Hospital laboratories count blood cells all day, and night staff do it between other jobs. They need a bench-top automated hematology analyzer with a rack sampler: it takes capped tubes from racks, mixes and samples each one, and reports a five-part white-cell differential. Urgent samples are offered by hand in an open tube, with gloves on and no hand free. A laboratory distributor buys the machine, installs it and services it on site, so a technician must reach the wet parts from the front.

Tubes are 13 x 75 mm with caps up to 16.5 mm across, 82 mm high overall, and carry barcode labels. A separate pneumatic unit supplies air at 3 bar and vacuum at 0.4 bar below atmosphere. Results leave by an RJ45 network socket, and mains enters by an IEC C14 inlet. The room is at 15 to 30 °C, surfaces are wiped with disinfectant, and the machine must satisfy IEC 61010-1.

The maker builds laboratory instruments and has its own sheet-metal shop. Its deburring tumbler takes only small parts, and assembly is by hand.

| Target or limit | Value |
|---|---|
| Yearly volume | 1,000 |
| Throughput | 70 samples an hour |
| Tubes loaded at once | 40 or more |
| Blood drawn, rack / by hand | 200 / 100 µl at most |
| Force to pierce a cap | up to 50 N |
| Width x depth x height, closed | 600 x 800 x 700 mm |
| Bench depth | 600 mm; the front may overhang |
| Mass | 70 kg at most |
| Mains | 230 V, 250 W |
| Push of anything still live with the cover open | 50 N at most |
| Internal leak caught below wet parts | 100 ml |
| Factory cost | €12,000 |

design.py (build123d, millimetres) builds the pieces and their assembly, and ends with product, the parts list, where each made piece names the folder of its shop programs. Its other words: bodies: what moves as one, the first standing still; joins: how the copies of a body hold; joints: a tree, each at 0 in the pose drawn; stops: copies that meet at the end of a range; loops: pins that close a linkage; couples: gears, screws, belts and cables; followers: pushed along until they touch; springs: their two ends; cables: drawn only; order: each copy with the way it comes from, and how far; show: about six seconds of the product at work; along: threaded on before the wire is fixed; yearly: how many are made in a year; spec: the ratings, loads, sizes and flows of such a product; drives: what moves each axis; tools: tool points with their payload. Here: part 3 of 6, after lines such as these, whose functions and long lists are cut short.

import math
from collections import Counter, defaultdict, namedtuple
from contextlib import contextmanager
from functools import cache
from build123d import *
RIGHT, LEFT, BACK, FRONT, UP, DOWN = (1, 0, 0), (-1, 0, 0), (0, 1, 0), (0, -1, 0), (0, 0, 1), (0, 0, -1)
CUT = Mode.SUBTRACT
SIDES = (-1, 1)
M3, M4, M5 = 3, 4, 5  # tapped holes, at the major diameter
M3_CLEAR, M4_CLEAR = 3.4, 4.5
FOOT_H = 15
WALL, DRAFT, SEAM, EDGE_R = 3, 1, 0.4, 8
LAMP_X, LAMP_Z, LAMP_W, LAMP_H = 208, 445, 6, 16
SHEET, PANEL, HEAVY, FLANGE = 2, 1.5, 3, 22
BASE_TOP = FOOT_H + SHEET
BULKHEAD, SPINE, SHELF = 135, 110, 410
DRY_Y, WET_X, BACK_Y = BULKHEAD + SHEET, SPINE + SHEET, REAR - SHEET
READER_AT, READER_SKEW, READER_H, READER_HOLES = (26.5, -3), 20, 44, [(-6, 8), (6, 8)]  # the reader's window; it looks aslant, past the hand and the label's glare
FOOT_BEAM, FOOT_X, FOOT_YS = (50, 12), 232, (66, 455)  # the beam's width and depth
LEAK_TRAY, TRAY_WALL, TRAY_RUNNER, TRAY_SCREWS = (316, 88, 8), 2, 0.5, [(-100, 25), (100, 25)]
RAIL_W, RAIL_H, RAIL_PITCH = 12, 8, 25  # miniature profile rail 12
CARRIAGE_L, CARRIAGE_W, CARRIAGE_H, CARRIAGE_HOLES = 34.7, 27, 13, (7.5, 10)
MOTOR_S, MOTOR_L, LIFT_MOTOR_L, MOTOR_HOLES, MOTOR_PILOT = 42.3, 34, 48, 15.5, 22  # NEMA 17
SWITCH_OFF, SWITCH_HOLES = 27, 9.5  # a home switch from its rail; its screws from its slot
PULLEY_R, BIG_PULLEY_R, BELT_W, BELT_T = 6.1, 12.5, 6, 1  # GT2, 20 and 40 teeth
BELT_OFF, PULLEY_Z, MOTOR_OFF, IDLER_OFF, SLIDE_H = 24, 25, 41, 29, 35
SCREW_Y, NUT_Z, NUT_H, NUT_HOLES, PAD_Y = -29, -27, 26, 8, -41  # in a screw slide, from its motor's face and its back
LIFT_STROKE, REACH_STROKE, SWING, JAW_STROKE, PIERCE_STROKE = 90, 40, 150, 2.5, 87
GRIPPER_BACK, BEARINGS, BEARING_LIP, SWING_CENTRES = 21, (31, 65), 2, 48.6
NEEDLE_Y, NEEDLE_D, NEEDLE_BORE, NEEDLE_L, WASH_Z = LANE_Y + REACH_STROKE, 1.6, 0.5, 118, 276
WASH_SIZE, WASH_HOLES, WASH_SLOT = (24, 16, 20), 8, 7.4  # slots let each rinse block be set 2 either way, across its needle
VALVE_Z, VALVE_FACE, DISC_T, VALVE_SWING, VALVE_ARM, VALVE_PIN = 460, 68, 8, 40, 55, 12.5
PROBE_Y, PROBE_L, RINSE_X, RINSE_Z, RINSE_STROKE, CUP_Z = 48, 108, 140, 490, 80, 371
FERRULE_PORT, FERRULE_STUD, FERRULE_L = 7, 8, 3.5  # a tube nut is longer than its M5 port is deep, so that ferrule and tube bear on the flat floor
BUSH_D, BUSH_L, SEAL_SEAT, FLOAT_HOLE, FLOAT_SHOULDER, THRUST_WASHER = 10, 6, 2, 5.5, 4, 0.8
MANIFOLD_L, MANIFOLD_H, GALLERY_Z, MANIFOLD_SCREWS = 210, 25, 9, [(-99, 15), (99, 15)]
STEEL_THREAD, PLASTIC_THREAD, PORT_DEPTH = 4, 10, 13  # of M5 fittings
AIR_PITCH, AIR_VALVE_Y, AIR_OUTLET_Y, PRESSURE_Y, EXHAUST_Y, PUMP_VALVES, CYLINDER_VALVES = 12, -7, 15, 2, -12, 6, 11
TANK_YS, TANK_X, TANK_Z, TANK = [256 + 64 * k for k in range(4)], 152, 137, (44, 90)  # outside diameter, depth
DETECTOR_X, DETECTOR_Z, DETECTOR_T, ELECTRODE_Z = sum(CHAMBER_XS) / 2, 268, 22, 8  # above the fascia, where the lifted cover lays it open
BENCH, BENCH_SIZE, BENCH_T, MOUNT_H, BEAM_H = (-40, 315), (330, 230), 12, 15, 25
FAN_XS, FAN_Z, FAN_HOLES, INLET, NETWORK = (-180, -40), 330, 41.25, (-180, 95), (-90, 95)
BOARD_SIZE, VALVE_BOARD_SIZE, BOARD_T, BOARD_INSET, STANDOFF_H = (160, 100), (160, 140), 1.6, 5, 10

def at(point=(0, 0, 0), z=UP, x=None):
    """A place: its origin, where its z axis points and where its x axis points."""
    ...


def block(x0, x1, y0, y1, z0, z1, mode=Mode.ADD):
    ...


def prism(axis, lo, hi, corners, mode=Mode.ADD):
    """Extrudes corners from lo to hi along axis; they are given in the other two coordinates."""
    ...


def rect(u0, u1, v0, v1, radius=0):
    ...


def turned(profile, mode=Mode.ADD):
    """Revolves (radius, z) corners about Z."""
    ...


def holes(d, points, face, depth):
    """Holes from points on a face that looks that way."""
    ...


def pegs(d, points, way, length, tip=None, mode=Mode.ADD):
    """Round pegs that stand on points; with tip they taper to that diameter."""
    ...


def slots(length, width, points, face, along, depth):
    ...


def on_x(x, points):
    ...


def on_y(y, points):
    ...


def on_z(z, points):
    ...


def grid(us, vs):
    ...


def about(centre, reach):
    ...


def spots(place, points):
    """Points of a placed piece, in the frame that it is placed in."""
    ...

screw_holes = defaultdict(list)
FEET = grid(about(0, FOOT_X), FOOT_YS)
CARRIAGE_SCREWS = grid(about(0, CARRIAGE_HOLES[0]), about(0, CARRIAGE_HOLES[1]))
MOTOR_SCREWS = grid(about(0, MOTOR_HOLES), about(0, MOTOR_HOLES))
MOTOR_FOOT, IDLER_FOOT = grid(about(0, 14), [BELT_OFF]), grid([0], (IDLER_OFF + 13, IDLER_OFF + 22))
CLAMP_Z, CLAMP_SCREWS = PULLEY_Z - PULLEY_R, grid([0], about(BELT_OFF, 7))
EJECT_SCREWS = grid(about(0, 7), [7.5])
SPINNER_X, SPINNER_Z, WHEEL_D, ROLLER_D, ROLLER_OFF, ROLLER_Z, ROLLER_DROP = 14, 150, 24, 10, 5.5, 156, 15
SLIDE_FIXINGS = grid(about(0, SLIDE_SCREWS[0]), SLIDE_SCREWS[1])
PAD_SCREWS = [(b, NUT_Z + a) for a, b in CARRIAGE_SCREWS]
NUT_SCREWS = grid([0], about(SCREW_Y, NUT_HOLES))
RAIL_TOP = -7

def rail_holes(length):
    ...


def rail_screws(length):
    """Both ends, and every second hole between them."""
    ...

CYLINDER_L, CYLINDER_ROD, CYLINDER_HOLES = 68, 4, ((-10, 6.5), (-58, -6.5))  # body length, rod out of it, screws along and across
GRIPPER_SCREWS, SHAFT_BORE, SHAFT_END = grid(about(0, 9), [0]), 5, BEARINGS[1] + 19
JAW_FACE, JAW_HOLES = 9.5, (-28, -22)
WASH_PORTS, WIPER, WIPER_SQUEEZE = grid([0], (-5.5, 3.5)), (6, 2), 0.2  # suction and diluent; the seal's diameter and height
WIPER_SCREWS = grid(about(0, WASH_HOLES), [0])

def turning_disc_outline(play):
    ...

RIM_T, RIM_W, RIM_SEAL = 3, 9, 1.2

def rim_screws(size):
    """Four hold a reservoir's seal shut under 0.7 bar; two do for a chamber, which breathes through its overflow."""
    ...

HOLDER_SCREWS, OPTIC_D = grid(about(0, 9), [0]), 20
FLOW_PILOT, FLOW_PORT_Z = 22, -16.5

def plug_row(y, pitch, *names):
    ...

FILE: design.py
def board_screws(size):
    x, y = (side / 2 - BOARD_INSET for side in size)
    return grid((-x, 0, x), about(0, y))


STEPPER_PLUGS = {**plug_row(36, 32, *(f"motor {k}" for k in range(1, 5))), **plug_row(-36, 32, *(f"home {k}" for k in range(1, 5))), "24 V": (-68, 12), "bus": (-66, -16)}
VALVE_PLUGS = {**plug_row(53, 24, *(f"manifold {k}" for k in range(1, 7))), "floats": (-58, 22), "cylinders": (-18, 22), "gauges": (44, 22), "bus": (-68, -14),
               **plug_row(-56, 13, "24 V", "upper", "lower", "processor", "heater", "reagent heater", "spinner", "left fan", "right fan", "lamp", "interlock")}
PROCESSOR_PLUGS = {**plug_row(36, 17, "valve bus", "upper bus", "lower bus", "laser", "forward scatter", "side scatter", "fluorescence", "thermistor"),
                   **plug_row(-36, 17, "24 V", "start", "rack", "reader", "lamp", "photodiode", "electrode 1", "electrode 2"), "network": (-62, 6)}


def bare_board(size=BOARD_SIZE):
    with BuildPart() as board:
        prism("z", 0, BOARD_T, rect(*about(0, size[0] / 2), *about(0, size[1] / 2)))
        holes(3.2, on_z(0, board_screws(size)), DOWN, BOARD_T)
    return board.part


@cache
def make_stepper_board():
    return bare_board()


@cache
def make_valve_board():
    return bare_board(VALVE_BOARD_SIZE)


@cache
def make_processor_board():
    x, y = PROCESSOR_PLUGS["network"]
    with BuildPart() as board:
        add(bare_board())
        holes(3.2, on_z(0, grid([x - 3.6], about(y, 5.7))), DOWN, BOARD_T)  # pegs of the RJ45 jack
    return board.part


# ---------------------------------------------------------------- bought parts, to their catalogue sizes

SCREW_HEADS = {"ISO7045": {1.6: (3.2, 1.3), 2: (4, 1.6), 2.5: (5, 2.1), 3: (5.6, 2.4), 4: (8, 3.1), 5: (9.5, 3.7)}, "ISO4762": {3: (5.5, 3), 4: (7, 4), 5: (8.5, 5)}, "ISO7380": {4: (7.6, 2.2)},
               "TAPPING": {2.9: (5.5, 2.4), 3.5: (6.6, 2.9)}}


@cache
def make_screw(standard, d, length):
    across, high = SCREW_HEADS[standard][d]
    r, tip = across / 2, 0.8 * d if standard == "TAPPING" else 0.12 * d
    crown = [(r, high - 0.3), (r - 0.25, high)] if standard == "ISO4762" else [(r, 0.15 * high if standard == "ISO7380" else 0.45 * high), (0.82 * r, 0.72 * high), (0.55 * r, high)]
    with BuildPart() as screw:
        turned([(0, -length), (0.1 * d if standard == "TAPPING" else d / 2 - tip, -length), (d / 2, tip - length), (d / 2, 0), (r, 0), *crown, (0, high)])
        with BuildSketch(Plane.XY.offset(high)):
            if standard in ("ISO4762", "ISO7380"):
                RegularPolygon({M3: 1.25, M4: 1.5, M5: 2}[d] if standard == "ISO4762" else 1.25, 6, major_radius=False)
            else:
                Rectangle(0.5 * across, 0.12 * across)
                Rectangle(0.12 * across, 0.5 * across)
        extrude(amount=-0.55 * high, mode=CUT)
    return screw.part


@cache
def make_set_screw(length=5):
    with BuildPart() as screw:
        turned([(0, 0), (1.5, 0), (1.5, 0.4 - length), (1.1, -length), (0, -length)])
        with BuildSketch():
            RegularPolygon(0.75, 6, major_radius=False)
        extrude(amount=-2, mode=CUT)
    return screw.part


def hexagon(across, low, high):
    with BuildSketch(Plane.XY.offset(low)) as sketch:
        RegularPolygon(across / 2, 6, major_radius=False)
    extrude(sketch.sketch, amount=high - low)


@cache
def make_ring(bore, outside, length):
    """Spacers, bearing rings, pins, magnets and springs, from z = 0."""
    with BuildPart() as ring:
        turned([(bore / 2, 0), (outside / 2, 0), (outside / 2, length), (bore / 2, length)])
    return ring.part


@cache
def make_nut(d, across, high):
    with BuildPart() as nut:
        hexagon(across, 0, high)
        holes(d, [(0, 0, high)], UP, high)
    return nut.part


@cache
def make_lock_nut(d, across, threaded, high):
    with BuildPart() as nut:
        hexagon(across, 0, threaded)
        pegs(0.94 * across, [(0, 0, threaded)], UP, high - threaded, tip=0.8 * across)
        holes(d, [(0, 0, high)], UP, high)
    return nut.part


CLINCH_NUTS = {M3: (4.2, 6.3, 1.5), M4: (5.4, 7.9, 2), M5: (6.4, 8.7, 2)}  # shank, body, height


@cache
def make_clinch_nut(d):
    shank, body, high = CLINCH_NUTS[d]
    with BuildPart() as nut:
        turned([(d / 2, -0.9), (shank / 2, -0.9), (shank / 2, 0), (body / 2, 0), (body / 2, high), (d / 2, high)])
    return nut.part


@cache
def make_spring_pin(d, length):
    r = d / 2
    with BuildPart() as pin:
        turned([(0.6 * r, 0), (0.8 * r, 0), (r, 0.2 * d), (r, length - 0.2 * d), (0.8 * r, length), (0.6 * r, length)])
        block(-0.06 * d, 0.06 * d, 0, r, 0, length, CUT)
    return pin.part


@cache
def make_valve_dowel():
    with BuildPart() as pin:
        turned([(0, -0.8), (2.6, -0.8), (2.6, 0), (1.545, 0), (1.545, SHEET), (1.5, SHEET), (1.5, 29), (1.1, 30), (0, 30)])  # the knurl is 3.09 across
    return pin.part


DISC_SPRING_H = 0.56  # 0.75 when free


@cache
def make_disc_spring():
    with BuildPart() as spring:
        turned([(5, 0), (5, 0.5), (2.6, DISC_SPRING_H), (2.6, DISC_SPRING_H - 0.5)])
    return spring.part


CLIP_R, CLIP_T, CLIP_SCREW = 6, 1.2, 14


@cache
def make_cable_clip():
    with BuildPart() as clip:
        pegs(2 * (CLIP_R + CLIP_T), [(0, -5, CLIP_R + CLIP_T)], BACK, 10)
        prism("z", 0, 2 * CLIP_T, [(0, -5), (CLIP_SCREW + 5, -5, 4), (CLIP_SCREW + 5, 5, 4), (0, 5)])
        holes(2 * CLIP_R, [(0, 5, CLIP_R + CLIP_T)], BACK, 10)
        holes(4.4, [(CLIP_SCREW, 0, 0)], DOWN, 2 * CLIP_T)
    return clip.part


@cache
def make_standoff(d, across, high):
    with BuildPart() as post:
        hexagon(across, 0, high)
        pegs(d, [(0, 0, 0)], DOWN, d + 1)
        holes(d, [(0, 0, high)], UP, 2.4 * d)
    return post.part


@cache
def make_o_ring(bore, cord):
    with BuildPart() as ring:
        Torus((bore + cord) / 2, cord / 2)
    return ring.part


@cache
def make_foot():
    with BuildPart() as foot:
        turned([(2.75, 0), (19, 0), (16, SHEET - FOOT_H, 2), (6, SHEET - FOOT_H), (6, -6), (2.75, -6)])
    return foot.part


@cache
def make_grommet(bore, groove, outside, lip, panel):
    with BuildPart() as grommet:
        with Locations((0, 0, lip / 2), (0, 0, -panel - lip / 2)):
            Cylinder(outside / 2, lip)
        fillet(grommet.edges(), 0.4 * lip)
        with Locations((0, 0, -panel / 2)):
            Cylinder(groove / 2, panel)
        holes(bore, [(0, 0, lip)], UP, panel + 2 * lip)
        fillet(grommet.edges().filter_by(GeomType.CIRCLE).filter_by(lambda e: abs(e.radius - bore / 2) < 0.01), 0.2 * lip)
    return grommet.part


def rail_section(play):
    w, waist, h = RAIL_W / 2 + play, RAIL_W / 2 - 1 + play, RAIL_H
    side = [(w, 0), (w, 0.45 * h), (waist, 0.58 * h), (waist, 0.68 * h), (w, 0.8 * h), (w, h + play)]
    return side + [(-y, z) for y, z in side[::-1]]


@cache
def make_rail(length):
    with BuildPart() as rail:
        prism("x", -length / 2, length / 2, rail_section(0))
        holes(3.5, on_z(RAIL_H, grid(rail_holes(length), [0])), UP, RAIL_H)
        holes(6, on_z(RAIL_H, grid(rail_holes(length), [0])), UP, 4.5)
    return rail.part


@cache
def make_carriage():
    with BuildPart() as carriage:
        block(-11, 11, -CARRIAGE_W / 2, CARRIAGE_W / 2, 3, CARRIAGE_H)
        block(-CARRIAGE_L / 2, CARRIAGE_L / 2, -13, 13, 3, CARRIAGE_H - 0.5)
        prism("x", -CARRIAGE_L, CARRIAGE_L, rail_section(0.1), CUT)
        holes(M3, on_z(CARRIAGE_H, CARRIAGE_SCREWS), UP, 3.5)
    return carriage.part


MOTOR_PLUG, MOTOR_PLUG_END = (0, -MOTOR_S / 2 - 6, 5 - MOTOR_L), (0, -MOTOR_S / 2 - 3, 1 - MOTOR_L)


@cache
def make_stepper(shaft, length=MOTOR_L):
    def octagon(cut):
        r = MOTOR_S / 2
        return [(r, cut - r), (r, r - cut), (r - cut, r), (cut - r, r), (-r, r - cut), (-r, cut - r), (cut - r, -r), (r - cut, -r)]
    with BuildPart() as motor:
        prism("z", -8, 0, octagon(4))
        prism("z", 9 - length, -8, octagon(6))
        prism("z", -length, 9 - length, octagon(4))
        pegs(MOTOR_PILOT, [(0, 0, 0)], UP, 2)
        block(-8, 8, MOTOR_PLUG[1], -MOTOR_S / 2, *about(MOTOR_PLUG[2] + MOTOR_L - length, 4))  # keyed plug
        holes(shaft + 0.1, [(0, 0, 2)], UP, length - 2)
        holes(M3, on_z(0, MOTOR_SCREWS), UP, 4.5)
    return motor.part


@cache
def make_motor_shaft():
    with BuildPart() as shaft:
        turned([(0, 4.1 - MOTOR_L), (2.5, 4.1 - MOTOR_L), (2.5, 23.7), (2.2, 24), (0, 24)])
        block(2, 3, -3, 3, 5, 24, CUT)
    return shaft.part


@cache
def make_lead_screw(length, motor=MOTOR_L):
    with BuildPart() as screw:
        turned([(0, 4.1 - motor), (4, 4.1 - motor), (4, length - 1), (3, length), (0, length)])
    return screw.part


@cache
def make_lead_nut():
    with BuildPart() as nut:
        turned([(4, -3.5), (11, -3.5), (11, 0), (5.1, 0), (5.1, 11.5), (4, 11.5)])
        holes(M3, on_z(0, grid([0], about(0, NUT_HOLES))), UP, 3.5)
    return nut.part


PULLEY_BELT = 11.5  # middle of the teeth from the hub's end


@cache
def make_pulley(r, bore, hub):
    with BuildPart() as pulley:
        turned([(bore / 2, 0), (hub, 0), (hub, 7), (r + 2, 7), (r + 2, 8), (r, 8), (r, 15), (r + 2, 15), (r + 2, 16), (bore / 2, 16)])
        holes(M3, [(hub, 0, 3.5)], RIGHT, hub)
    return pulley.part


@cache
def make_idler():
    with BuildPart() as idler:
        turned([(2.53, 0), (8, 0), (8, 1), (PULLEY_R, 1), (PULLEY_R, 8), (8, 8), (8, 9), (2.53, 9)])
    return idler.part


@cache
def make_shoulder_screw(length):
    with BuildPart() as screw:
        turned([(0, -8), (2, -8), (2, 0), (2.5, 0), (2.5, length), (4.5, length), (4.5, length + 4), (0, length + 4)])
        with BuildSketch(Plane.XY.offset(length + 4)):
            RegularPolygon(1.25, 6, major_radius=False)
        extrude(amount=-2, mode=CUT)
    return screw.part


@cache
def make_plunger_screw():
    with BuildPart() as screw:
        turned([(0, -7), (1.5, -7), (1.5, 0), (2, 0), (2, FLOAT_SHOULDER), (3.5, FLOAT_SHOULDER), (3.5, FLOAT_SHOULDER + 3), (0, FLOAT_SHOULDER + 3)])
        with BuildSketch(Plane.XY.offset(FLOAT_SHOULDER + 3)):
            RegularPolygon(1, 6, major_radius=False)
        extrude(amount=-1.5, mode=CUT)
    return screw.part


@cache
def make_belt(centres, first, second):
    """Round pulleys of those radii at the origin and on the x axis."""
    lean = math.asin((first - second) / centres)
    def loop(grow):
        with BuildSketch() as sketch:
            with BuildLine():
                a, b = [[(x + (r + grow) * math.sin(lean), s * (r + grow) * math.cos(lean)) for s in SIDES] for x, r in ((0, first), (centres, second))]
                ThreePointArc(a[0], (-first - grow, 0), a[1])
                Line(a[1], b[1])
                ThreePointArc(b[1], (centres + second + grow, 0), b[0])
                Line(b[0], a[0])
            make_face()
        return sketch.sketch
    with BuildPart() as belt:
        extrude(loop(BELT_T), amount=BELT_W / 2, both=True)
        extrude(loop(0), amount=BELT_W / 2, both=True, mode=CUT)
    return belt.part


SWITCH_LEAD = (3.7, 3.2, 7)


@cache
def make_home_switch():
    with BuildPart() as switch:
        prism("z", 0, 3, rect(-12.5, 12.5, -3.2, 3.2, 3))
        for s in SIDES:
            block(s * 1.6, s * 6, -3.2, 3.2, 3, 11)
        holes(3.3, on_z(3, grid(about(0, SWITCH_HOLES), [0])), UP, 3)
    return switch.part


BARB_L = 9


def barbs(points, way):
    pegs(6, points, way, 3)
    pegs(3.5, points, way, BARB_L, tip=2.8)


@cache
def make_hose_barb(thread, orifice=None):
    with BuildPart() as barb:
        hexagon(7, 0, 3)
        turned([(0, -thread), (2.5, -thread), (2.5, 1), (1.4, 1), (1.4, 5.5), (1.9, 5.5), (1.3, BARB_L), (0, BARB_L)])
        holes(1.6, [(0, 0, BARB_L)], UP, BARB_L + thread)
        if orifice:
            turned(rect(orifice / 2, 1, 0, 1))
    return barb.part


BRANCH_Z, CAPILLARY, CAPILLARY_END = 6.5, 0.4, DETECTOR_T - 2.75


@cache
def make_branch(thread, *arms):
    """A tee or an elbow, with a barb each of those ways."""
    with BuildPart() as fitting:
        hexagon(7, 0, 3)
        pegs(M5, [(0, 0, -thread)], UP, thread + BRANCH_Z + 2.5)
        for arm in arms:
            pegs(3.5, [(0, 0, BRANCH_Z)], arm, BARB_L, tip=2.8)
        for arm in arms:
            pegs(1.4, [(0, 0, BRANCH_Z)], arm, BARB_L, mode=CUT)
        holes(1.6, [(0, 0, -thread)], DOWN, thread + BRANCH_Z + 1)
    return fitting.part


@cache
def make_catcher_tube():
    """An elbow with a capillary that ends 1 mm from the aperture."""
    with BuildPart() as catcher:
        add(make_branch(PLASTIC_THREAD, RIGHT))
        turned([(CAPILLARY / 2, -5), (1, -5), (1, -PLASTIC_THREAD), (0.5, -PLASTIC_THREAD), (0.5, -CAPILLARY_END), (CAPILLARY / 2, -CAPILLARY_END)])
    return catcher.part


@cache
def make_sample_nozzle():
    """A tee whose capillary starts in the cross bore that the charge sweeps; only its own 3 microlitres are left to push out."""
    with BuildPart() as nozzle:
        hexagon(7, 0, 3)
        pegs(M5, [(0, 0, -PLASTIC_THREAD)], UP, PLASTIC_THREAD + BRANCH_Z + 2.5)
        pegs(1, [(0, 0, 0)], DOWN, CAPILLARY_END)
        for arm in (LEFT, RIGHT):
            pegs(3.5, [(0, 0, BRANCH_Z)], arm, BARB_L, tip=2.8)
        holes(0.8, [(BARB_L, 0, BRANCH_Z)], RIGHT, 2 * BARB_L)
        holes(CAPILLARY, [(0, 0, BRANCH_Z)], UP, BRANCH_Z + CAPILLARY_END)
    return nozzle.part


INLINE_L = 26


@cache
def make_inline_valve(thread, knob=False):
    """A relief valve, or with its knob a speed controller; the barb is at its end."""
    with BuildPart() as valve:
        hexagon(8, 0, 4)
        turned([(0, -thread), (2.5, -thread), (2.5, 1), (4, 1), (4, INLINE_L - BARB_L), (1.75, INLINE_L - BARB_L), (1.4, INLINE_L), (0, INLINE_L)])
        if knob:
            pegs(6, [(0, 0, 11)], BACK, 7.5)
        holes(1.6, [(0, 0, INLINE_L)], UP, INLINE_L + thread)
    return valve.part


GAUGE_L = 20


@cache
def make_pressure_sensor():
    with BuildPart() as sensor:
        hexagon(10, 0, 5)
        turned([(0, -STEEL_THREAD), (2.5, -STEEL_THREAD), (2.5, 1), (5, 1), (5, GAUGE_L - 3), (2, GAUGE_L - 3), (2, GAUGE_L), (0, GAUGE_L)])
        holes(1.6, [(0, 0, -STEEL_THREAD)], DOWN, 6)
    return sensor.part


@cache
def make_silencer():
    with BuildPart() as silencer:
        hexagon(8, 0, 3)
        turned([(0, -STEEL_THREAD), (2.5, -STEEL_THREAD), (2.5, 1), (3.5, 1), (2.5, 12), (0, 12)])
    return silencer.part


FLOAT_THREAD = 10


@cache
def make_float_switch():
    """It hangs from its shoulder, at z = 0."""
    with BuildPart() as switch:
        hexagon(12, -4, 0)
        turned([(0, FLOAT_THREAD), (4, FLOAT_THREAD), (4, -1), (3, -4), (3, -18), (9, -18, 1), (9, -34, 1), (3, -34), (3, -38), (5, -38), (5, -40), (0, -40)])
    return switch.part


@cache
def make_tube_nut():
    """Its origin is the tip of its ferrule, flush with the tube's end."""
    with BuildPart() as nut:
        hexagon(7, FERRULE_STUD, FERRULE_STUD + 5)
        turned([(0, 0), (2, 0), (2, FERRULE_L), (M5 / 2, FERRULE_L), (M5 / 2, FERRULE_STUD), (0, FERRULE_STUD)])
        holes(NEEDLE_D, [(0, 0, 0)], DOWN, FERRULE_STUD + 5)
    return nut.part


@cache
def make_piercing_needle():
    """Its point is closed, and cannot core the stopper. Blood enters by a side hole, and a groove along the shank vents the tube."""
    r, tip = NEEDLE_D / 2, -NEEDLE_L
    with BuildPart() as needle:
        turned([(NEEDLE_BORE / 2, 0), (r, 0), (r, tip + 3), (0.05, tip), (0, tip), (0, tip + 3.5), (NEEDLE_BORE / 2, tip + 3.5)])
        holes(0.6, [(0, r, tip + 4)], BACK, r)
        block(-0.2, 0.2, -r, 0.2 - r, tip + 20, tip + 82, CUT)
    return needle.part


@cache
def make_drain_cap():
    with BuildPart() as cap:
        turned([(0, -1.5), (3.5, -1.5, 1), (3.5, 8), (2, 8), (2, 0), (0, 0)])
    return cap.part


CYLINDER_PORTS, CYLINDER_LEAD = [(-8, 0, 7.5), (12 - CYLINDER_L, 0, 7.5)], (-CYLINDER_L / 2, -5, 10)


@cache
def make_air_cylinder():
    """The rod leaves its nose at the origin toward +x; it lies on its -z face."""
    with BuildPart() as body:
        prism("x", -CYLINDER_L, 0, rect(-10, 10, -7.5, 7.5, 1.5))
        barbs(CYLINDER_PORTS, UP)
        block(18 - CYLINDER_L, -14, *about(CYLINDER_LEAD[1], 2), 7.5, CYLINDER_LEAD[2])  # its two end switches
        holes(5.1, [(0, 0, 0)], RIGHT, CYLINDER_L - 6)
        holes(M3, on_z(-7.5, CYLINDER_HOLES), DOWN, 6)
    return body.part


@cache
def make_cylinder_rod():
    with BuildPart() as rod:
        pegs(5, [(CYLINDER_ROD, 0, 0)], LEFT, CYLINDER_L + CYLINDER_ROD - 6)
        holes(M3, [(CYLINDER_ROD, 0, 0)], RIGHT, 7)
    return rod.part

EJECT_L, EJECT_FIXINGS = 72, [(0, 46), (0, 64)]
EJECT_PORTS, EJECT_LEAD = [(x, EJECT_L, 7.5) for x in about(0, 6)], (-22.5, EJECT_L - 6, 7.5)


@cache
def make_feed_out_cylinder():
    with BuildPart() as body:
        prism("y", 0, EJECT_L, rect(-21, 21, 0, 15, 1.5))
        barbs(EJECT_PORTS, BACK)
        block(-24, -21, 24, EJECT_LEAD[1], *about(EJECT_LEAD[2], 2))  # its two end switches
        holes(6.1, on_y(0, grid(about(0, 12), [7.5])), FRONT, EJECT_L - 8)
        holes(M3, on_z(0, EJECT_FIXINGS), DOWN, 7)
    return body.part


@cache
def make_feed_out_rods():
    with BuildPart() as rods:
        prism("y", -9, -1, rect(-20, 20, 1, 14, 1.5))
        pegs(6, on_y(-1, grid(about(0, 12), [7.5])), BACK, EJECT_L - 7)
        holes(M3, on_y(-9, EJECT_SCREWS), FRONT, 7)
    return rods.part


GRIPPER_PORT, GRIPPER_LEAD = on_y(GRIPPER_BACK, grid([0], (-1, 4)))


@cache
def make_gripper_body():
    with BuildPart() as body:
        prism("y", -13, GRIPPER_BACK, rect(-11.5, 11.5, -8.2, 8.2, 1))
        block(-14.5, 14.5, -19, -13, -6, 6)
        prism("x", -13, 13, [(-19, -2.6), (-17, -2.6), (-17, -4.1), (-14.5, -4.1), (-14.5, 4.1), (-17, 4.1), (-17, 2.6), (-19, 2.6)], CUT)
        pegs(2, [GRIPPER_PORT], BACK, FINE_BARB)
        block(-2, 2, -8, 10, 8.2, 11)  # switch that is made only with a tube between the jaws; its lead leaves by the rear face
        holes(M3, on_y(GRIPPER_BACK, GRIPPER_SCREWS), BACK, 7)
    return body.part


@cache
def make_gripper_jaw():
    with BuildPart() as jaw:
        block(JAW_FACE - 4, JAW_FACE, -31, -16, -2.5, 2.5)
        block(3.5, JAW_FACE + 1, -16.9, -14.6, -4, 4)
        block(-3, 3.5, -16.9, -14.6, 0.3, 4)  # its rack
        holes(2.5, on_x(JAW_FACE, grid(JAW_HOLES, [0])), RIGHT, 4)
    return jaw.part


@cache
def make_spinner_motor():
    with BuildPart() as motor:
        block(-6, 6, -5, 5, -9, 0)
        prism("z", -24, -9, rect(-6, 6, -5, 5, 3))
        pegs(4, [(0, 0, 0)], UP, 0.7)
        holes(3.05, [(0, 0, 0.7)], UP, 8)
        holes(1.6, on_z(0, grid(about(0, 4.5), [0])), UP, 3)
    return motor.part


@cache
def make_spinner_shaft():
    with BuildPart() as shaft:
        pegs(3, [(0, 0, -7.2)], UP, 19.2)
        block(1, 2, -2, 2, 2, 12, CUT)
    return shaft.part


@cache
def make_spinner_wheel():
    with BuildPart() as wheel:
        turned([(0, 0), (WHEEL_D / 2, 0, 3), (WHEEL_D / 2, 9, 3), (0, 9)])
        with BuildSketch():
            Circle(1.4)
            with Locations((2, 0)):
                Rectangle(2, 4, mode=CUT)
        extrude(amount=9, mode=CUT)
    return wheel.part


@cache
def make_barcode_reader():
    """Its window looks toward -y, and its scan line stands upright."""
    with BuildPart() as reader:
        prism("z", 0, READER_H, rect(-10.5, 10.5, 0, 30, 2))
        block(-6, 6, 0, 1, 12, 40, CUT)  # window
        holes(M3, on_z(0, READER_HOLES), DOWN, 6)
    return reader.part


@cache
def make_flat_sensor(thick):
    """A block on z = 0 with two screw holes, which looks toward -y."""
    with BuildPart() as sensor:
        prism("z", 0, thick, rect(-14, 14, -6, 6, 1))
        holes(2.9, on_z(0, grid(about(0, 9), [0])), DOWN, thick)
    return sensor.part


@cache
def make_rack_sensor():
    with BuildPart() as sensor:
        prism("z", 0, 6.5, rect(-14, 14, -6, 6, 1))
        for s in SIDES:
            prism("z", 0, 11, rect(*about(s * 5, 4), -21, -6, 1))
        holes(3.3, on_z(0, grid(about(0, 9), [0])), DOWN, 6.5)
    return sensor.part


BLOOD_PORT, RED_PORT, HGB_PORT, DIFF_PORT, BASO_PORT = DISC_PORTS = (-150, -30, 180, 30, 150)  # nipples round a fixed disc, in degrees
METERING_BORES = {RED_PORT: 0.8, HGB_PORT: 0.7, DIFF_PORT: 1.8, BASO_PORT: 1.8}  # 4, 3, 20 and 20 microlitres


def disc_port(angle, r):
    return (r * math.cos(math.radians(angle)), r * math.sin(math.radians(angle)), DISC_T / 2)


@cache
def make_fixed_disc():
    with BuildPart() as disc:
        turned([(4.05, 0), (19.5, 0), (20, 0.5), (20, DISC_T - 0.5), (19.5, DISC_T), (4.05, DISC_T)])
        for angle in DISC_PORTS:
            pegs(2, [disc_port(angle, 18)], disc_port(angle, 1)[:2] + (0,), 10)
        holes(3.1, [(0, VALVE_PIN, DISC_T)], UP, DISC_T)  # for the dowel, which keeps the ports in line
    return disc.part


@cache
def make_turning_disc():
    with BuildPart() as disc:
        extrude(turning_disc_outline(0), amount=DISC_T)
        holes(8.1, [(0, 0, 0)], DOWN, DISC_T)
        with BuildSketch():  # clears the pin that keys the fixed discs
            SlotArc(CenterArc((0, 0), VALVE_PIN, 90 - VALVE_SWING / 2, VALVE_SWING, mode=Mode.PRIVATE), 3.1)
        extrude(amount=DISC_T, mode=CUT)
        for angle, d in METERING_BORES.items():
            holes(d, [(*disc_port(angle, 11)[:2], 0)], DOWN, DISC_T)
    return disc.part


@cache
def make_knurled_nut():
    with BuildPart() as nut:
        turned([(2.5, 0), (5, 0), (5, 6.5), (10, 6.5), (10, 11.5), (2.5, 11.5)])
    return nut.part


@cache
def make_start_switch():
    """Its button faces -y, where its face is y = 0."""
    with BuildPart() as switch:
        block(-3.2, 3.2, 0, 10, -10, 10)
        for z in (-8, 0, 8):
            block(-1, 1, 10, 14, z - 0.25, z + 0.25)
        holes(2.3, on_x(3.2, grid([7], about(0, 4.75))), RIGHT, 6.4)
        holes(2.5, [(0, 0, 0)], FRONT, 5)
    return switch.part


@cache
def make_start_button():
    with BuildPart() as button:
        turned([(0, 0), (1.2, 0, 0.8), (1.2, 4.5), (0, 4.5)])
    return button.part


@cache
def make_ready_lamp():
    with BuildPart() as lamp:
        with BuildSketch():
            SlotOverall(LAMP_H - 0.1, LAMP_W - 0.1)
        extrude(amount=WALL + 0.5)
        prism("z", -5, 0, rect(-10, 10, -5, 5, 1))
    return lamp.part


SOLENOID_TIP, SOLENOID_PLUG = (0, 0, 28 + BARB_L), (0, 7, 32)


@cache
def make_solenoid_valve():
    with BuildPart() as valve:
        turned([(0, -PLASTIC_THREAD), (2.5, -PLASTIC_THREAD), (2.5, 0), (10, 0), (10, 12), (9.5, 12), (9.5, 28), (3, 28), (3, 31), (1.75, 31), (1.4, SOLENOID_TIP[2]), (0, SOLENOID_TIP[2])])
        block(-3, 3, 5, 8.5, 28, SOLENOID_PLUG[2])
        holes(1.6, [SOLENOID_TIP], UP, SOLENOID_TIP[2] + PLASTIC_THREAD)
    return valve.part


AIR_VALVE_SCREWS, AIR_VALVE_FOOT, AIR_VALVE_H = grid([0], about(0, 10)), 7, 30


@cache
def make_air_valve():
    with BuildPart() as valve:
        prism("z", 0, AIR_VALVE_FOOT, rect(-5, 5, -13, 13, 1))
        prism("z", AIR_VALVE_FOOT, AIR_VALVE_H, rect(-5, 5, -6.5, 6.5, 1))
        holes(3.2, on_z(0, AIR_VALVE_SCREWS), DOWN, AIR_VALVE_FOOT)
    return valve.part


AirBase = namedtuple("AirBase", "stations half valve_screws outlets ends fixings")


def air_base(count):
    stations, half = [(k - (count - 1) / 2) * AIR_PITCH for k in range(count)], count * AIR_PITCH / 2 + 16
    return AirBase(stations, half, on_z(MANIFOLD_H, [(x, AIR_VALVE_Y + y) for x in stations for _, y in AIR_VALVE_SCREWS]), on_z(MANIFOLD_H, grid(stations, [AIR_OUTLET_Y])),
                   {s: on_x(s * half, grid((PRESSURE_Y, EXHAUST_Y), [GALLERY_Z])) for s in SIDES}, on_z(MANIFOLD_H, grid(about(0, half - 7), [AIR_OUTLET_Y])))


@cache
def make_air_manifold(count):
    """One gallery brings the air, the other takes it away. The drillings from them to each valve and its outlet are not drawn."""
    base = air_base(count)
    with BuildPart() as bar:
        prism("x", -base.half, base.half, rect(-21, 21, 0, MANIFOLD_H))
        holes(4.2, base.ends[1], RIGHT, 2 * base.half)
        for s in SIDES:
            holes(M5, base.ends[s], (s, 0, 0), 6)
        holes(M3, base.valve_screws, UP, 7)
        holes(M5, base.outlets, UP, 6)
        holes(M4_CLEAR, base.fixings, UP, MANIFOLD_H)
    return bar.part


ROCKER_SCREWS, ROCKER_FOOT, ROCKER_H, ROCKER_PITCH, FINE_BARB = grid([0], about(0, 16)), 3, 26, 7, 6


@cache
def make_rocker_valve(*ports):
    """A valve with three barbs in a row, the common one in the middle; or the dye's pump, with two."""
    with BuildPart() as valve:
        prism("z", 0, ROCKER_FOOT, rect(-8, 8, -20, 20, 2))
        prism("z", ROCKER_FOOT, ROCKER_H, rect(-8, 8, -12, 12, 1))
        pegs(2, [(0, k * ROCKER_PITCH, ROCKER_H) for k in ports], UP, FINE_BARB)
        holes(M3_CLEAR, on_z(0, ROCKER_SCREWS), DOWN, ROCKER_FOOT)
    return valve.part


SELECTOR_SCREWS, SELECTOR_BARBS = on_y(VALVE_FACE - PROBE_Y, grid([-2], (8, 26))), on_y(-10, grid([-2], (18, 28)))  # barbs: needle, common


@cache
def make_inlet_selector():
    """The probe screws into its underside, at the origin."""
    with BuildPart() as valve:
        prism("z", 0, 34, rect(-10, 6, -10, VALVE_FACE - PROBE_Y, 1))
        pegs(2, SELECTOR_BARBS, FRONT, FINE_BARB)
        holes(M5, [(0, 0, 0)], DOWN, FERRULE_PORT)
        holes(M3, SELECTOR_SCREWS, BACK, 6)
    return valve.part


BLOOD_SENSOR_T = 7.5


@cache
def make_blood_sensor():
    with BuildPart() as sensor:
        add(make_flat_sensor(BLOOD_SENSOR_T))
        for s in SIDES:
            pegs(2, [(s * 14, 3.5, 5)], (s, 0, 0), FINE_BARB)
    return sensor.part


WARMER_SCREWS, WARMER_H, WARMER_PORTS = grid([0], about(0, 32)), 22, {name: on_z(22, grid([x], about(0, 18))) for name, x in (("BASO", -10), ("DIFF", 10))}  # in, out


@cache
def make_reagent_heater():
    with BuildPart() as heater:
        prism("z", 0, ROCKER_FOOT, rect(-22, 22, -37, 37, 4))
        prism("z", ROCKER_FOOT, WARMER_H, rect(-22, 22, -27, 27, 3))
        barbs(sum(WARMER_PORTS.values(), []), UP)
        holes(M3_CLEAR, on_z(0, WARMER_SCREWS), DOWN, ROCKER_FOOT)
    return heater.part


REGULATOR_SCREWS, REGULATOR_PORTS = grid([0], about(0, 21)), [(s * (14 + BARB_L), 0, 16) for s in SIDES]


@cache
def make_regulator():
    with BuildPart() as regulator:
        prism("z", 0, 2, rect(-14, 14, -27, 27, 4))
        prism("z", 2, 30, rect(-14, 14, -14, 14, 3))
        turned([(0, 30), (11, 30), (11, 42), (13, 42), (12, 62, 2), (0, 62)])
        for s in SIDES:
            barbs([(s * 14, 0, 16)], (s, 0, 0))
        holes(M4_CLEAR, on_z(0, REGULATOR_SCREWS), DOWN, 2)
    return regulator.part


@cache
def make_panel_nipple():
    with BuildPart() as nipple:
        hexagon(12, 0, 4)
        turned([(0, -20), (1.5, -20), (2.2, -16), (1.7, -16), (1.7, -10), (4, -10), (4, 1), (1.7, 1), (1.7, 10), (2.2, 10), (1.5, 14), (0, 14)])
        holes(2, [(0, 0, 14)], UP, 34)
    return nipple.part


@cache
def make_electrode():
    with BuildPart() as electrode:
        hexagon(7, 0, 4)
        turned([(0, -19), (0.5, -19), (0.5, -PLASTIC_THREAD), (2.5, -PLASTIC_THREAD), (2.5, 1), (1, 1), (1, 9), (0, 9)])
    return electrode.part


@cache
def make_led():
    with BuildPart() as led:
        turned([(0, 0), (2.9, 0), (2.9, 1), (2.5, 1), (2.5, 8.6, 2.4), (0, 8.6)])
        for s in SIDES:
            block(*about(s * 1.27, 0.25), -0.25, 0.25, -4, 0)
    return led.part


@cache
def make_dye_pouch():
    with BuildPart() as pouch:
        prism("x", -32, 32, [(-12, 0, 3), (12, 0, 3), (12, 60, 20), (3, 85), (-3, 85), (-12, 60, 20)])
        pegs(4, [(0, 0, 85)], UP, 8)
    return pouch.part


TAPE = (280, 10, 0.6)


@cache
def make_leak_tape():
    length, width, thick = TAPE
    with BuildPart() as tape:
        block(*about(0, length / 2), *about(0, width / 2), 0, thick)
        block(length / 2 - 12, length / 2, *about(0, width / 2), thick, 4)  # where its lead is sealed in
    return tape.part


@cache
def make_rubber_mount():
    with BuildPart() as mount:
        turned([(0, -6), (2, -6), (2, 0), (10, 0), (10, MOUNT_H), (2, MOUNT_H), (2, MOUNT_H - 9), (0, MOUNT_H - 9)])
    return mount.part


@cache
def make_lens_cell():
    with BuildPart() as cell:
        turned([(0, -1.5), (7, -1), (7, -8), (OPTIC_D / 2 - 0.02, -8), (OPTIC_D / 2 - 0.02, 8), (7, 8), (7, 1), (0, 3)])
    return cell.part


@cache
def make_beam_lens(radius):
    """A cylindrical lens of that radius in its cell; it gathers the beam along y."""
    with BuildPart() as cell:
        with Locations((0, 0, 2 - radius)):
            Cylinder(radius, OPTIC_D, rotation=(0, 90, 0))
        pegs(15, [(0, 0, -1)], UP, 4, mode=Mode.INTERSECT)
        turned(rect(7, OPTIC_D / 2 - 0.02, -8, 8))
    return cell.part


COLLECTOR_Y, COLLECTOR_LENS, SLIT_PATH = 35, 17.5, 122  # from the flow cell: f 15 images it six times as large on both slits


@cache
def make_side_collector():
    r, lens = OPTIC_D / 2 - 0.02, COLLECTOR_LENS - COLLECTOR_Y
    with BuildPart() as cell:
        turned([(0, lens - 3), (7, lens - 3), (7, lens - 4), (r, lens - 4), (r, 8), (7, 8), (7, lens), (4, lens + 2), (0, lens + 3)])
    return cell.part


@cache
def make_slit():
    """It passes the image of the sample's core, 0.2 wide; the images of the channel's walls lie 1.5 apart."""
    with BuildPart() as disc:
        pegs(9.9, [(0, 0, 0)], UP, 0.5)
        block(-0.4, 0.4, -2, 2, 0, 0.5, CUT)
    return disc.part


@cache
def make_optic_module(length):
    """A laser or a detector: its window looks along +z."""
    with BuildPart() as module:
        turned([(0, 9), (3, 9), (3, 10), (OPTIC_D / 2 - 0.02, 10), (OPTIC_D / 2 - 0.02, 10 - length), (3, 10 - length), (3, 6 - length), (0, 6 - length)])
    return module.part


FLOW_SCREWS, FLOW_PORTS = grid(about(0, 15), [0]), ((FRONT, FERRULE_PORT), (BACK, STEEL_THREAD), (RIGHT, STEEL_THREAD))  # sample in, sample on to waste, sheath


def flow_seat(face, depth=0):
    return tuple(Vector(face) * (FLOW_PILOT / 2 - 1 - depth) + Vector(0, 0, FLOW_PORT_Z))


@cache
def make_flow_cell():
    """Its two sample ports meet at the foot of its nozzle. The drillings are not drawn."""
    r, low = FLOW_PILOT / 2, FLOW_PORT_Z - 4.5
    with BuildPart() as cell:
        turned([(0, low), (r - 0.5, low), (r - 0.01, low + 1), (r - 0.01, 0), (20, 0), (20, 7), (6, 7), (3, BEAM_H - 8), (0, BEAM_H - 8)])
        block(-2, 2, -2, 2, BEAM_H - 9, BEAM_H + 9)
        turned([(0, BEAM_H + 8), (4, BEAM_H + 8), (4, BEAM_H + 15), (1.5, BEAM_H + 15), (1.5, BEAM_H + 21), (0, BEAM_H + 21)])
        for face, depth in FLOW_PORTS:
            pegs(8.6, [flow_seat(face)], face, 2, mode=CUT)
            holes(M5, [flow_seat(face)], face, depth)
        holes(M4_CLEAR, on_z(0, FLOW_SCREWS), DOWN, 7)
    return cell.part


@cache
def make_dichroic_cube():
    with BuildPart() as cube:
        prism("z", 0, BEAM_H + 15, rect(-15, 15, -15, 15, 2))
        for face in (LEFT, FRONT, BACK):
            holes(18, [(15 * face[0], 15 * face[1], BEAM_H)], face, 5)
        holes(M4, on_z(0, HOLDER_SCREWS), DOWN, 10)
    return cube.part


@cache
def make_photomultiplier():
    with BuildPart() as tube:
        prism("z", 0, 52, rect(-14, 14, -12, 40, 2))
        holes(10, [(0, -12, BEAM_H)], FRONT, 2)
        holes(M4, on_z(0, HOLDER_SCREWS), DOWN, 10)
    return tube.part


SUPPLY_SCREWS = grid(about(0, 75), about(0, 25))
SUPPLY_TERMINALS = [(99, (k - 4) * 9.5, 16) for k in range(9)]  # L, N, earth, three minus, three plus


@cache
def make_power_supply():
    with BuildPart() as supply:
        block(-107.5, 90.5, -57.5, 57.5, 0, 30)
        block(90.5, 107.5, -45, 45, 0, 14)
        pegs(6.5, [(x, y, 14) for x, y, _ in SUPPLY_TERMINALS], UP, 2)
        slots(60, 4, on_z(30, grid(about(0, 40), range(-40, 41, 10))), UP, RIGHT, 1)
        holes(M4, on_z(0, SUPPLY_SCREWS), DOWN, 5)
    return supply.part


INLET_SCREWS, INLET_TABS = grid(about(0, 20), [0]), [(-7, 14, -30), (7, 14, -30), (0, -16, -30)]  # L, N, earth


@cache
def make_mains_inlet():
    with BuildPart() as inlet:
        prism("z", 0, 3, [(-15.5, -25.7), (15.5, -25.7), (15.5, -10), (27, 0, 4), (15.5, 10), (15.5, 25.7), (-15.5, 25.7), (-15.5, 10), (-27, 0, 4), (-15.5, -10)])
        prism("z", -22, 0, rect(-13.5, 13.5, -23.5, 23.5, 1.5))
        prism("z", -14, 3, [(-12, -21), (12, -21), (12, -10), (7, -5), (-7, -5), (-12, -10)], CUT)
        prism("x", -9, 9, [(7, 3), (21, 3), (21, 7), (14, 4.5), (7, 4.5)])
        for x, y, z in INLET_TABS:
            block(x - 2.4, x + 2.4, y - 0.4, y + 0.4, z, -22)
        holes(M3_CLEAR, on_z(3, INLET_SCREWS), UP, 3)
    return inlet.part


NETWORK_SCREWS = grid(about(0, 14), [0])


@cache
def make_network_socket():
    with BuildPart() as socket:
        prism("z", -7, 0, rect(-18, 18, -9, 9, 3))
        prism("z", -28, -7, rect(-9, 9, -9, 9, 1))
        prism("z", -14, 0, rect(-6, 6, -5, 5), CUT)
        holes(M3, on_z(0, NETWORK_SCREWS), UP, 7)
    return socket.part


FAN_SCREWS = grid(about(0, FAN_HOLES), about(0, FAN_HOLES))


@cache
def make_fan_frame():
    with BuildPart() as frame:
        prism("z", 0, 25, rect(-46, 46, -46, 46, 5))
        holes(88, [(0, 0, 25)], UP, 25)
        block(-45, 45, -2, 2, 0, 3)
        block(-2, 2, -45, 45, 0, 3)
        turned([(0, 0), (18, 0), (18, 3), (4, 3), (4, 18), (0, 18)])
        holes(4.3, on_z(25, FAN_SCREWS), UP, 25)
    return frame.part


@cache
def make_fan_rotor():
    with BuildPart() as rotor:
        turned([(4.05, 3.2), (18, 3.2), (18, 23), (0, 23), (0, 18.1), (4.05, 18.1)])
        with PolarLocations(29, 7):
            with Locations((0, 0, 13)):
                Box(25, 22, 1.4, rotation=(40, 0, 0))
    return rotor.part


TAG_T, TAG_LEAD = 0.8, (0, 12, 0.8)


@cache
def make_ring_terminal():
    with BuildPart() as tag:
        prism("z", 0, TAG_T, [(-4.5, -4.5, 4), (4.5, -4.5, 4), (4.5, 4), (2, 7), (2, 14), (-2, 14), (-2, 7), (-4.5, 4)])
        holes(4.3, [(0, 0, 0)], DOWN, TAG_T)
    return tag.part


# ---------------------------------------------------------------- where every copy stands, in the order in which it is fitted

places, bodies, order = defaultdict(list), defaultdict(list, frame=[]), [[]]
joins, joints, couples, drives = [], [], [], []
HERE = Location()
SCREWS = {
    "Screw M1.6x4": ("ISO7045", 1.6, 4), "Screw M2x10": ("ISO7045", 2, 10), **{f"Screw M2.5x{n}": ("ISO7045", 2.5, n) for n in (6, 10)},
    **{f"Screw M3x{n}": ("ISO7045", 3, n) for n in (5, 6, 8, 10, 12, 20, 25)},
    **{f"Screw M4x{n}": ("ISO7045", 4, n) for n in (6, 8, 10, 12, 16, 20, 30)}, "Screw M5x12": ("ISO7045", 5, 12),
    **{f"Cap screw M3x{n}": ("ISO4762", 3, n) for n in (16, 30, 40)}, "Cap screw M4x50": ("ISO4762", 4, 50), "Cap screw M5x20": ("ISO4762", 5, 20),
    **{f"Button screw M4x{n}": ("ISO7380", 4, n) for n in (6, 8, 35)},
    "Tapping screw 2.9x9.5": ("TAPPING", 2.9, 9.5), **{f"Tapping screw 3.5x{n}": ("TAPPING", 3.5, n) for n in (9.5, 13)},
}
LOCK, PATCH = ", thread lock", ", nylon patch"  # liquid thread lock would crack the home switches' polycarbonate
SCREWS |= {kind + lock: size for kind, size in SCREWS.items() for lock in (LOCK, PATCH)}
CLEARANCE = {2: 2.4, 2.9: M3_CLEAR, 3: M3_CLEAR, 3.5: 3.9, 4: M4_CLEAR}
GAUGE = defaultdict(lambda: SHEET, {**dict.fromkeys(("Tray deck", "Side panel", "Top panel", "Spinner foot", "Hand guard"), PANEL), **dict.fromkeys(("Mast", "Hinge bracket"), HEAVY)})
STAINLESS_SHEETS = ("Tray deck", "Reservoir shelf", "Chamber shelf")
sheets = {}


def way(place, v):
    """A direction of a placed piece, in the product's frame."""
    return tuple(round(c, 6) + 0.0 for c in (place * Pos(*v)).position - place.position)


def spot(place, p):
    return tuple(round(c, 3) + 0.0 for c in spots(place, [p])[0])


def copy(piece, place, body="frame"):
    places[piece].append(place)
    bodies[body].append(f"{piece}-{len(places[piece])}")
    return bodies[body][-1]


def step(copies, source=None, travel=200, **how):
    order[-1].append({"put": list(copies), **({"from": source, "travel": travel} if source else {}), **how})
    return copies


def put(piece, place=HERE, source=None, body="frame", **how):
    return step([copy(piece, place, body)], source, **how)[0]


@contextmanager
def aside(name, source=None, **how):
    """What is fitted inside this block is built aside and goes in as one."""
    order.append([])
    yield
    steps = order.pop()
    order[-1].append({"group": name, "steps": steps})
    step(["@" + name], source, **how)


def put_sheet(piece, place=HERE, source=None, body="frame", **how):
    """A sheet piece. The nuts, studs and standoffs that it is given later are pressed in before it is fitted."""
    with aside(f"{piece.lower()} {len(places[piece]) + 1}", source, **how):
        sheets[piece] = put(piece, place, body=body), place, body, order[-1]
    return sheets[piece][0]


def press_in(piece, hole, host, points, face, through=0):
    """Self-clinching parts on that face of host; those that go through it, and stand so far out, look the other way."""
    name, place, body, steps = sheets[host]
    screw_holes[host] += [(hole, spot(place.inverse(), Vector(p) + Vector(face) / 2), way(place.inverse(), face), GAUGE[host] + 1) for p in points]
    copies = [copy(piece, at(p, -Vector(face) if through else face), body) for p in points]
    joins.extend([fastener, name, "press"] for fastener in copies)
    if alike := [s for s in steps[1:] if (s["from"], s["travel"]) == (face, through + 3)]:
        alike[0]["put"] += copies
    else:
        steps.append({"put": copies, "from": face, "travel": through + 3})


def clinch_nuts(host, d, points, face, grip=0):
    """Nuts behind host, for threads that start at points, grip before it."""
    behind = [tuple(Vector(p) - Vector(face) * (grip + GAUGE[host])) for p in points]
    press_in(f"{'Hardened clinch' if host in STAINLESS_SHEETS else 'Clinch'} nut M{d}", CLINCH_NUTS[d][0], host, behind, tuple(0.0 - c for c in face))


def screws(kind, points, face, place=HERE, body="frame", through=(), into=None, grip=SHEET, tapped=None, **how):
    """Screws whose heads bear at points on a face. Pieces named in through get clearance holes, tapped gets threads, and into, which lies grip under the heads, clinch nuts.
    Those on moving parts are locked."""
    kind += LOCK * (body not in ("frame", "cover") and not kind.endswith((LOCK, PATCH)))
    _, d, length = SCREWS[kind]
    face, points = way(place, face), spots(place, points)
    for point in points:
        for piece in through:
            screw_holes[piece].append((CLEARANCE[d], point, face, length))
        if tapped:
            screw_holes[tapped].append((d, point, face, length + 2))
    if into:
        clinch_nuts(into, d, points, face, grip)
    return step([copy(kind, at(p, face), body) for p in points], face, length + 5, **how)


def screw_in(piece, points, face, place=HERE, body="frame", x=None):
    """Fittings and valves, which carry their own thread."""
    face = way(place, face)
    return step([copy(piece, at(p, face, x), body) for p in spots(place, points)], face, 25)


def joint(name, kind, on, point, axis, span=None, **more):
    joints.append({"name": name, "type": kind, "on": on, "moves": name, "at": point, "axis": axis, **({"range": span} if span else {}), **more})


def drive(name, by, rated, peak, speed):
    drives.append({"joint": name, "by": by, "rated": rated, "peak": peak, "speed": speed})


motor_at, switch_at = {}, {}


def fit_rail(length, place, offset, on, moves, into=None):
    """A rail, and its carriage at offset from its middle. Returns how the carriage is pushed away from the screws that it covers."""
    _, carriage = step([copy(f"Rail {length}", place, on), copy("Carriage", place * Pos(offset, 0, 0), moves)], way(place, UP))
    row = rail_screws(length)
    free = [x for x in row if abs(x - offset) > CARRIAGE_L / 2 + 4]
    screws("Screw M3x8" + LOCK, on_z(RAIL_H - 4.5, grid(free, [0])), UP, place, on, into=into, grip=RAIL_H - 4.5)
    pushed = {carriage: way(place, (-math.copysign(45, offset), 0, 0))}
    if covered := [x for x in row if x not in free]:
        screws("Screw M3x8" + LOCK, on_z(RAIL_H - 4.5, grid(covered, [0])), UP, place, on, into=into, grip=RAIL_H - 4.5, aside=pushed)
    return pushed


def fit_home_switch(name, place, body="frame", into=None):
    switch_at[name] = place
    put("Home switch", place, way(place, UP), body)
    screws(("Screw M3x8" if into else "Screw M3x6") + PATCH, on_z(3, grid(about(0, SWITCH_HOLES), [0])), UP, place, body, into=into, grip=3)


def fit_stepper(name, place, on, plate):
    """The motor, behind a plate of that thickness."""
    motor_at[name] = place
    by = step([copy("Stepper motor", place, on), copy("Stepper shaft", place * Rot(0, 0, 180), name + " motor")], way(place, DOWN))
    screws("Screw M3x6", on_z(plate, MOTOR_SCREWS), UP, place, on)
    joint(name + " motor", "hinge", on, spot(place, (0, 0, 0)), way(place, UP))
    return by


def fit_pulley(piece, place, seat, body):
    """A pulley, and its set screw on the shaft at radius seat."""
    pulley = put(piece, place, way(place, UP), body)
    put("Set screw M3x5" + LOCK, place * at((seat + 5, 0, 3.5), RIGHT), way(place, RIGHT), body)
    return pulley


def fit_belt_slide(name, place, rail, centres, offset, span, plate, speed):
    """A rail on the sampler's pan with a belt beside it. The motor is at the +x end of place, the slide is drawn at offset."""
    motor, idler, slide = (place * Pos(x, 0, 0) for x in (centres / 2, -centres / 2, offset))
    fit_rail(rail, place, offset, "frame", name, "Sampler pan")
    shaft = motor * at((0, MOTOR_OFF, PULLEY_Z), FRONT, UP)
    motor_at[name] = shaft * Rot(0, 0, 180)
    with aside(name + " drive", UP):
        put("Motor bracket", motor)
        by = step([copy("Stepper motor", motor_at[name]), copy("Stepper shaft", shaft, name + " motor")], way(place, BACK))
        screws("Screw M3x6" + LOCK, on_z(SHEET, MOTOR_SCREWS), UP, shaft)
    screws("Screw M3x6" + LOCK, on_z(SHEET, MOTOR_FOOT), UP, motor, into="Sampler pan")
    with aside(name + " idler", UP):
        put("Idler bracket", idler)
        wheel = put("Idler pulley GT2", idler * at((0, IDLER_OFF - 0.5, PULLEY_Z), FRONT), way(place, FRONT), name + " idler")
        put("Idler axle", idler * at((0, IDLER_OFF, PULLEY_Z), FRONT), way(place, FRONT))
        screw_in("Lock nut M4", [(0, IDLER_OFF + SHEET, PULLEY_Z)], BACK, idler)
    screws("Screw M3x6" + LOCK, on_z(SHEET, IDLER_FOOT), UP, idler, into="Sampler pan")
    pulley = fit_pulley("Pulley GT2 20", shaft * Pos(0, 0, MOTOR_OFF - BELT_OFF - PULLEY_BELT), 2, name + " motor")
    put("Slide block", slide, UP, name)
    belt = put(f"Belt GT2 {2 * centres + 40}", idler * at((0, BELT_OFF, PULLEY_Z), FRONT), in_place="wound")
    clamp = put("Belt clamp", slide * Pos(0, 0, CLAMP_Z), body=name, path=[way(place, (-40, 0, 0)), way(place, (0, 20, 0)), (0, 0, 80)])
    screws("Screw M3x6", on_z(CLAMP_Z + SHEET, CLAMP_SCREWS), UP, slide, name)
    fit_home_switch(name, slide * at((0, -SWITCH_OFF, 0), UP, FRONT), into="Sampler pan")
    put(plate, HERE, UP, name)
    screws("Cap screw M3x40", on_z(CARRIAGE_H + SLIDE_H + SHEET, CARRIAGE_SCREWS), UP, slide, name)
    joint(name, "slide", "frame", spot(slide, (0, 0, CARRIAGE_H)), way(place, LEFT), span)
    joint(name + " motor", "hinge", "frame", spot(shaft, (0, 0, 0)), way(place, BACK))
    joint(name + " idler", "hinge", "frame", spot(idler, (0, BELT_OFF, PULLEY_Z)), way(place, BACK))
    couples.append({"follows": name + " motor", "drive": name, "ratio": 360 / 40, "between": [pulley, clamp], "belt": belt})
    couples.append({"follows": name + " idler", "drive": name + " motor", "between": [wheel, pulley], "belt": belt})
    drive(name, by, 18, 26, speed)


SLIDE_KINDS = {"long": ("Long slide frame", 150, "Tr8x8 150", 8), "strong": ("Long slide frame", 150, "Tr8x8 150 lift", 8), "fine": ("Short slide frame", 100, "Tr8x2 100", 2)}


def fit_screw_slide(name, place, kind, stroke, rating, host, **more):
    """Frame, rail, lead-screw motor, nut block and home switch, screwed to host."""
    frame, rail, screw, lead = SLIDE_KINDS[kind]
    middle, motor_at[name] = RAIL_TOP - rail / 2, place * at((0, SCREW_Y, 0), DOWN, FRONT)
    with aside(name + " slide", way(place, FRONT)):
        put(frame, place)
        pushed = fit_rail(rail, place * at((0, -HEAVY, middle), FRONT, DOWN), middle - NUT_Z, "frame", name)
        fit_home_switch(name, place * at((SWITCH_OFF, -HEAVY, NUT_Z), FRONT))
        *by, nut = step([copy(f"Screw motor {screw}", motor_at[name]), copy(f"Lead screw {screw}", motor_at[name], name + " screw"),
                         copy(f"Lead nut {screw}", place * at((0, SCREW_Y, NUT_Z + NUT_H / 2), DOWN), name)], UP)
        screws("Screw M3x6" + LOCK, on_z(HEAVY, MOTOR_SCREWS), UP, motor_at[name], aside=pushed)
        put("Nut block", place, DOWN, name)
        screws("Cap screw M3x30", on_z(NUT_Z - NUT_H / 2, NUT_SCREWS), DOWN, place, name)
    screws("Screw M4x8" + LOCK, on_y(-HEAVY, SLIDE_FIXINGS[::2] if kind == "fine" else SLIDE_FIXINGS), FRONT, place, into=host, grip=HEAVY)
    tips = [(0, middle - z) for z in rail_screws(rail)] + grid(about(SWITCH_OFF, SWITCH_HOLES), [NUT_Z])
    screw_holes[host] += [(M4_CLEAR, p, way(place, FRONT), GAUGE[host]) for p in spots(place, on_y(0, tips))]  # room for the tips of the frame's screws
    joint(name, "slide", "frame", spot(place, (0, -HEAVY - CARRIAGE_H, NUT_Z)), DOWN, (0, stroke), **more)
    joint(name + " screw", "hinge", "frame", spot(place, (0, SCREW_Y, 0)), UP)
    couples.append({"follows": name + " screw", "drive": name, "ratio": 360 / lead, "between": [by[1], nut], "unit": True})
    drive(name, by, *rating)


def pad_screws(name, place):
    screws("Cap screw M3x30", on_y(PAD_Y - SHEET, PAD_SCREWS), FRONT, place, name)


def fit_cylinder(name, place, on, source):
    by = step([copy("Air cylinder", place, on), copy("Cylinder rod", place, name)], source)
    screws("Screw M3x6" + LOCK, on_z(-7.5 - SHEET, CYLINDER_HOLES), DOWN, place, on)
    joint(name, "slide", on, spot(place, (0, 0, 0)), way(place, RIGHT), (0, REACH_STROKE))
    drive(name, by, 15, 19, 130)  # 10 mm bore at 2.5 bar: pulling, pushing; a meter-out controller on each side sets the speed


def fit_rinse_block(place, plate, body):
    """Its wiper shuts the top, squeezed under a plate. At 0.7 bar the orifice lets in 1.6 ml/s, and the suction takes 6."""
    _, deep, high = WASH_SIZE
    top = place * Pos(0, 0, high / 2)
    with aside(f"rinse block {len(places['Rinse block']) + 1}", DOWN):
        held = put("Rinse block", place, body=body)
        joins.append([put("Needle wiper", top * Pos(0, 0, WIPER_SQUEEZE - WIPER[1]), UP, body), held, "press"])
        put("Wiper plate", top, UP, body)
        screws("Screw M3x5" + LOCK, on_z(PANEL, WIPER_SCREWS), UP, top, body)
    screws("Screw M3x10" + LOCK, on_y(-deep / 2 - plate, grid(about(0, WASH_HOLES), [0])), FRONT, place, body)
    for piece, port in zip(("Hose barb", "Rinse orifice"), WASH_PORTS):
        screw_in(piece, on_y(deep / 2, [port]), BACK, place, body)


def fit_leak_tray(place, **host):
    place = place * Pos(0, 0, TRAY_RUNNER)
    tray = put("Leak tray", place, UP)
    joins.append([put("Leak tape", place * Pos(0, 0, TRAY_WALL), UP), tray, "glue"])
    screws("Screw M3x12" if "into" in host else "Screw M3x10", on_z(LEAK_TRAY[2], TRAY_SCREWS), UP, place, grip=LEAK_TRAY[2] + TRAY_RUNNER, **host)
    return place


def fit_vessel(cup, lid, size, place, into=None):
    put(cup, place, UP)
    top = place * Pos(0, 0, RIM_T)
    put("Reservoir O-ring" if size == TANK else "Chamber O-ring", top * Pos(0, 0, -RIM_SEAL / 2), UP)
    if size == TANK:
        with aside(f"reservoir lid {len(places[lid]) + 1}", UP, travel=60):
            put(lid, top)
            put("Float switch", top, DOWN)
            screw_in("Nipple nut", [(0, 0, RIM_T)], UP, top)
    else:
        put(lid, top, UP)
    screws("Screw M3x10" if into else "Screw M3x12", on_z(2 * RIM_T, rim_screws(size)), UP, place, into=into, grip=2 * RIM_T)


def fit_board(piece, place):
    fixings = board_screws(VALVE_BOARD_SIZE if piece == "Valve board" else BOARD_SIZE)
    press_in("Board standoff", 4.2, "Bulkhead", spots(place, on_z(-STANDOFF_H - SHEET, fixings)), FRONT, STANDOFF_H + SHEET)
    put(piece, place, BACK)
    screws("Screw M3x6", on_z(BOARD_T, fixings), UP, place)


def fit_rocker(piece, place, host, fixings=ROCKER_SCREWS):
    put(piece, place, way(place, UP))
    screws("Screw M3x8", on_z(ROCKER_FOOT, fixings), UP, place, into=host, grip=ROCKER_FOOT)
    return place


def fit_on_bulkhead(piece, x, z, fixings=ROCKER_SCREWS):
    return fit_rocker(piece, at((x, BULKHEAD, z), FRONT), "Bulkhead", fixings)


def grommets(points, face):
    step([copy("Grommet", at(p, face)) for p in points], face, 15)


def earth_stud(host, point, inward, *leads):
    """A stud that stands inward from point, on the inner face of host, with a tag for each way that a lead leaves. Returns the tags' places."""
    inward = Vector(inward)
    press_in("Earth stud", M4, host, [tuple(Vector(point) - inward * GAUGE[host])], tuple(0.0 - c for c in inward), 12)
    tags = [at(Vector(point) + inward * TAG_T * k, inward, Vector(lead).cross(inward)) for k, lead in enumerate(leads)]
    for place in tags:
        put("Earth tag", place, tuple(inward), travel=15)
    screw_in("Lock nut M4", [(0, 0, TAG_T)], UP, tags[-1])
    return tags


# Chassis
put_sheet("Base")
step([copy("Foot beam", Pos(x, 0, 0)) for x in about(0, FOOT_X)], DOWN)
step([copy("Foot", Pos(x, y, FOOT_H - SHEET)) for x, y in FEET], DOWN)
screws("Screw M5x12", on_z(FOOT_H - SHEET - 6, FEET), DOWN, into="Base", grip=SHEET + 6)
put_sheet("Bulkhead", source=UP)
screws("Screw M4x6", on_z(BASE_TOP + SHEET, grid((-200, 0, 200), [DRY_Y + 11])), UP, through=["Bulkhead"], into="Base")
put_sheet("Spine", source=BACK)
screws("Screw M4x6", on_y(DRY_Y + SHEET, grid([SPINE - 12], (100, 370))), BACK, through=["Spine"], into="Bulkhead")
screws("Screw M4x6", on_z(BASE_TOP + SHEET, grid([SPINE - 12], (200, 430))), UP, through=["Spine"], into="Base")
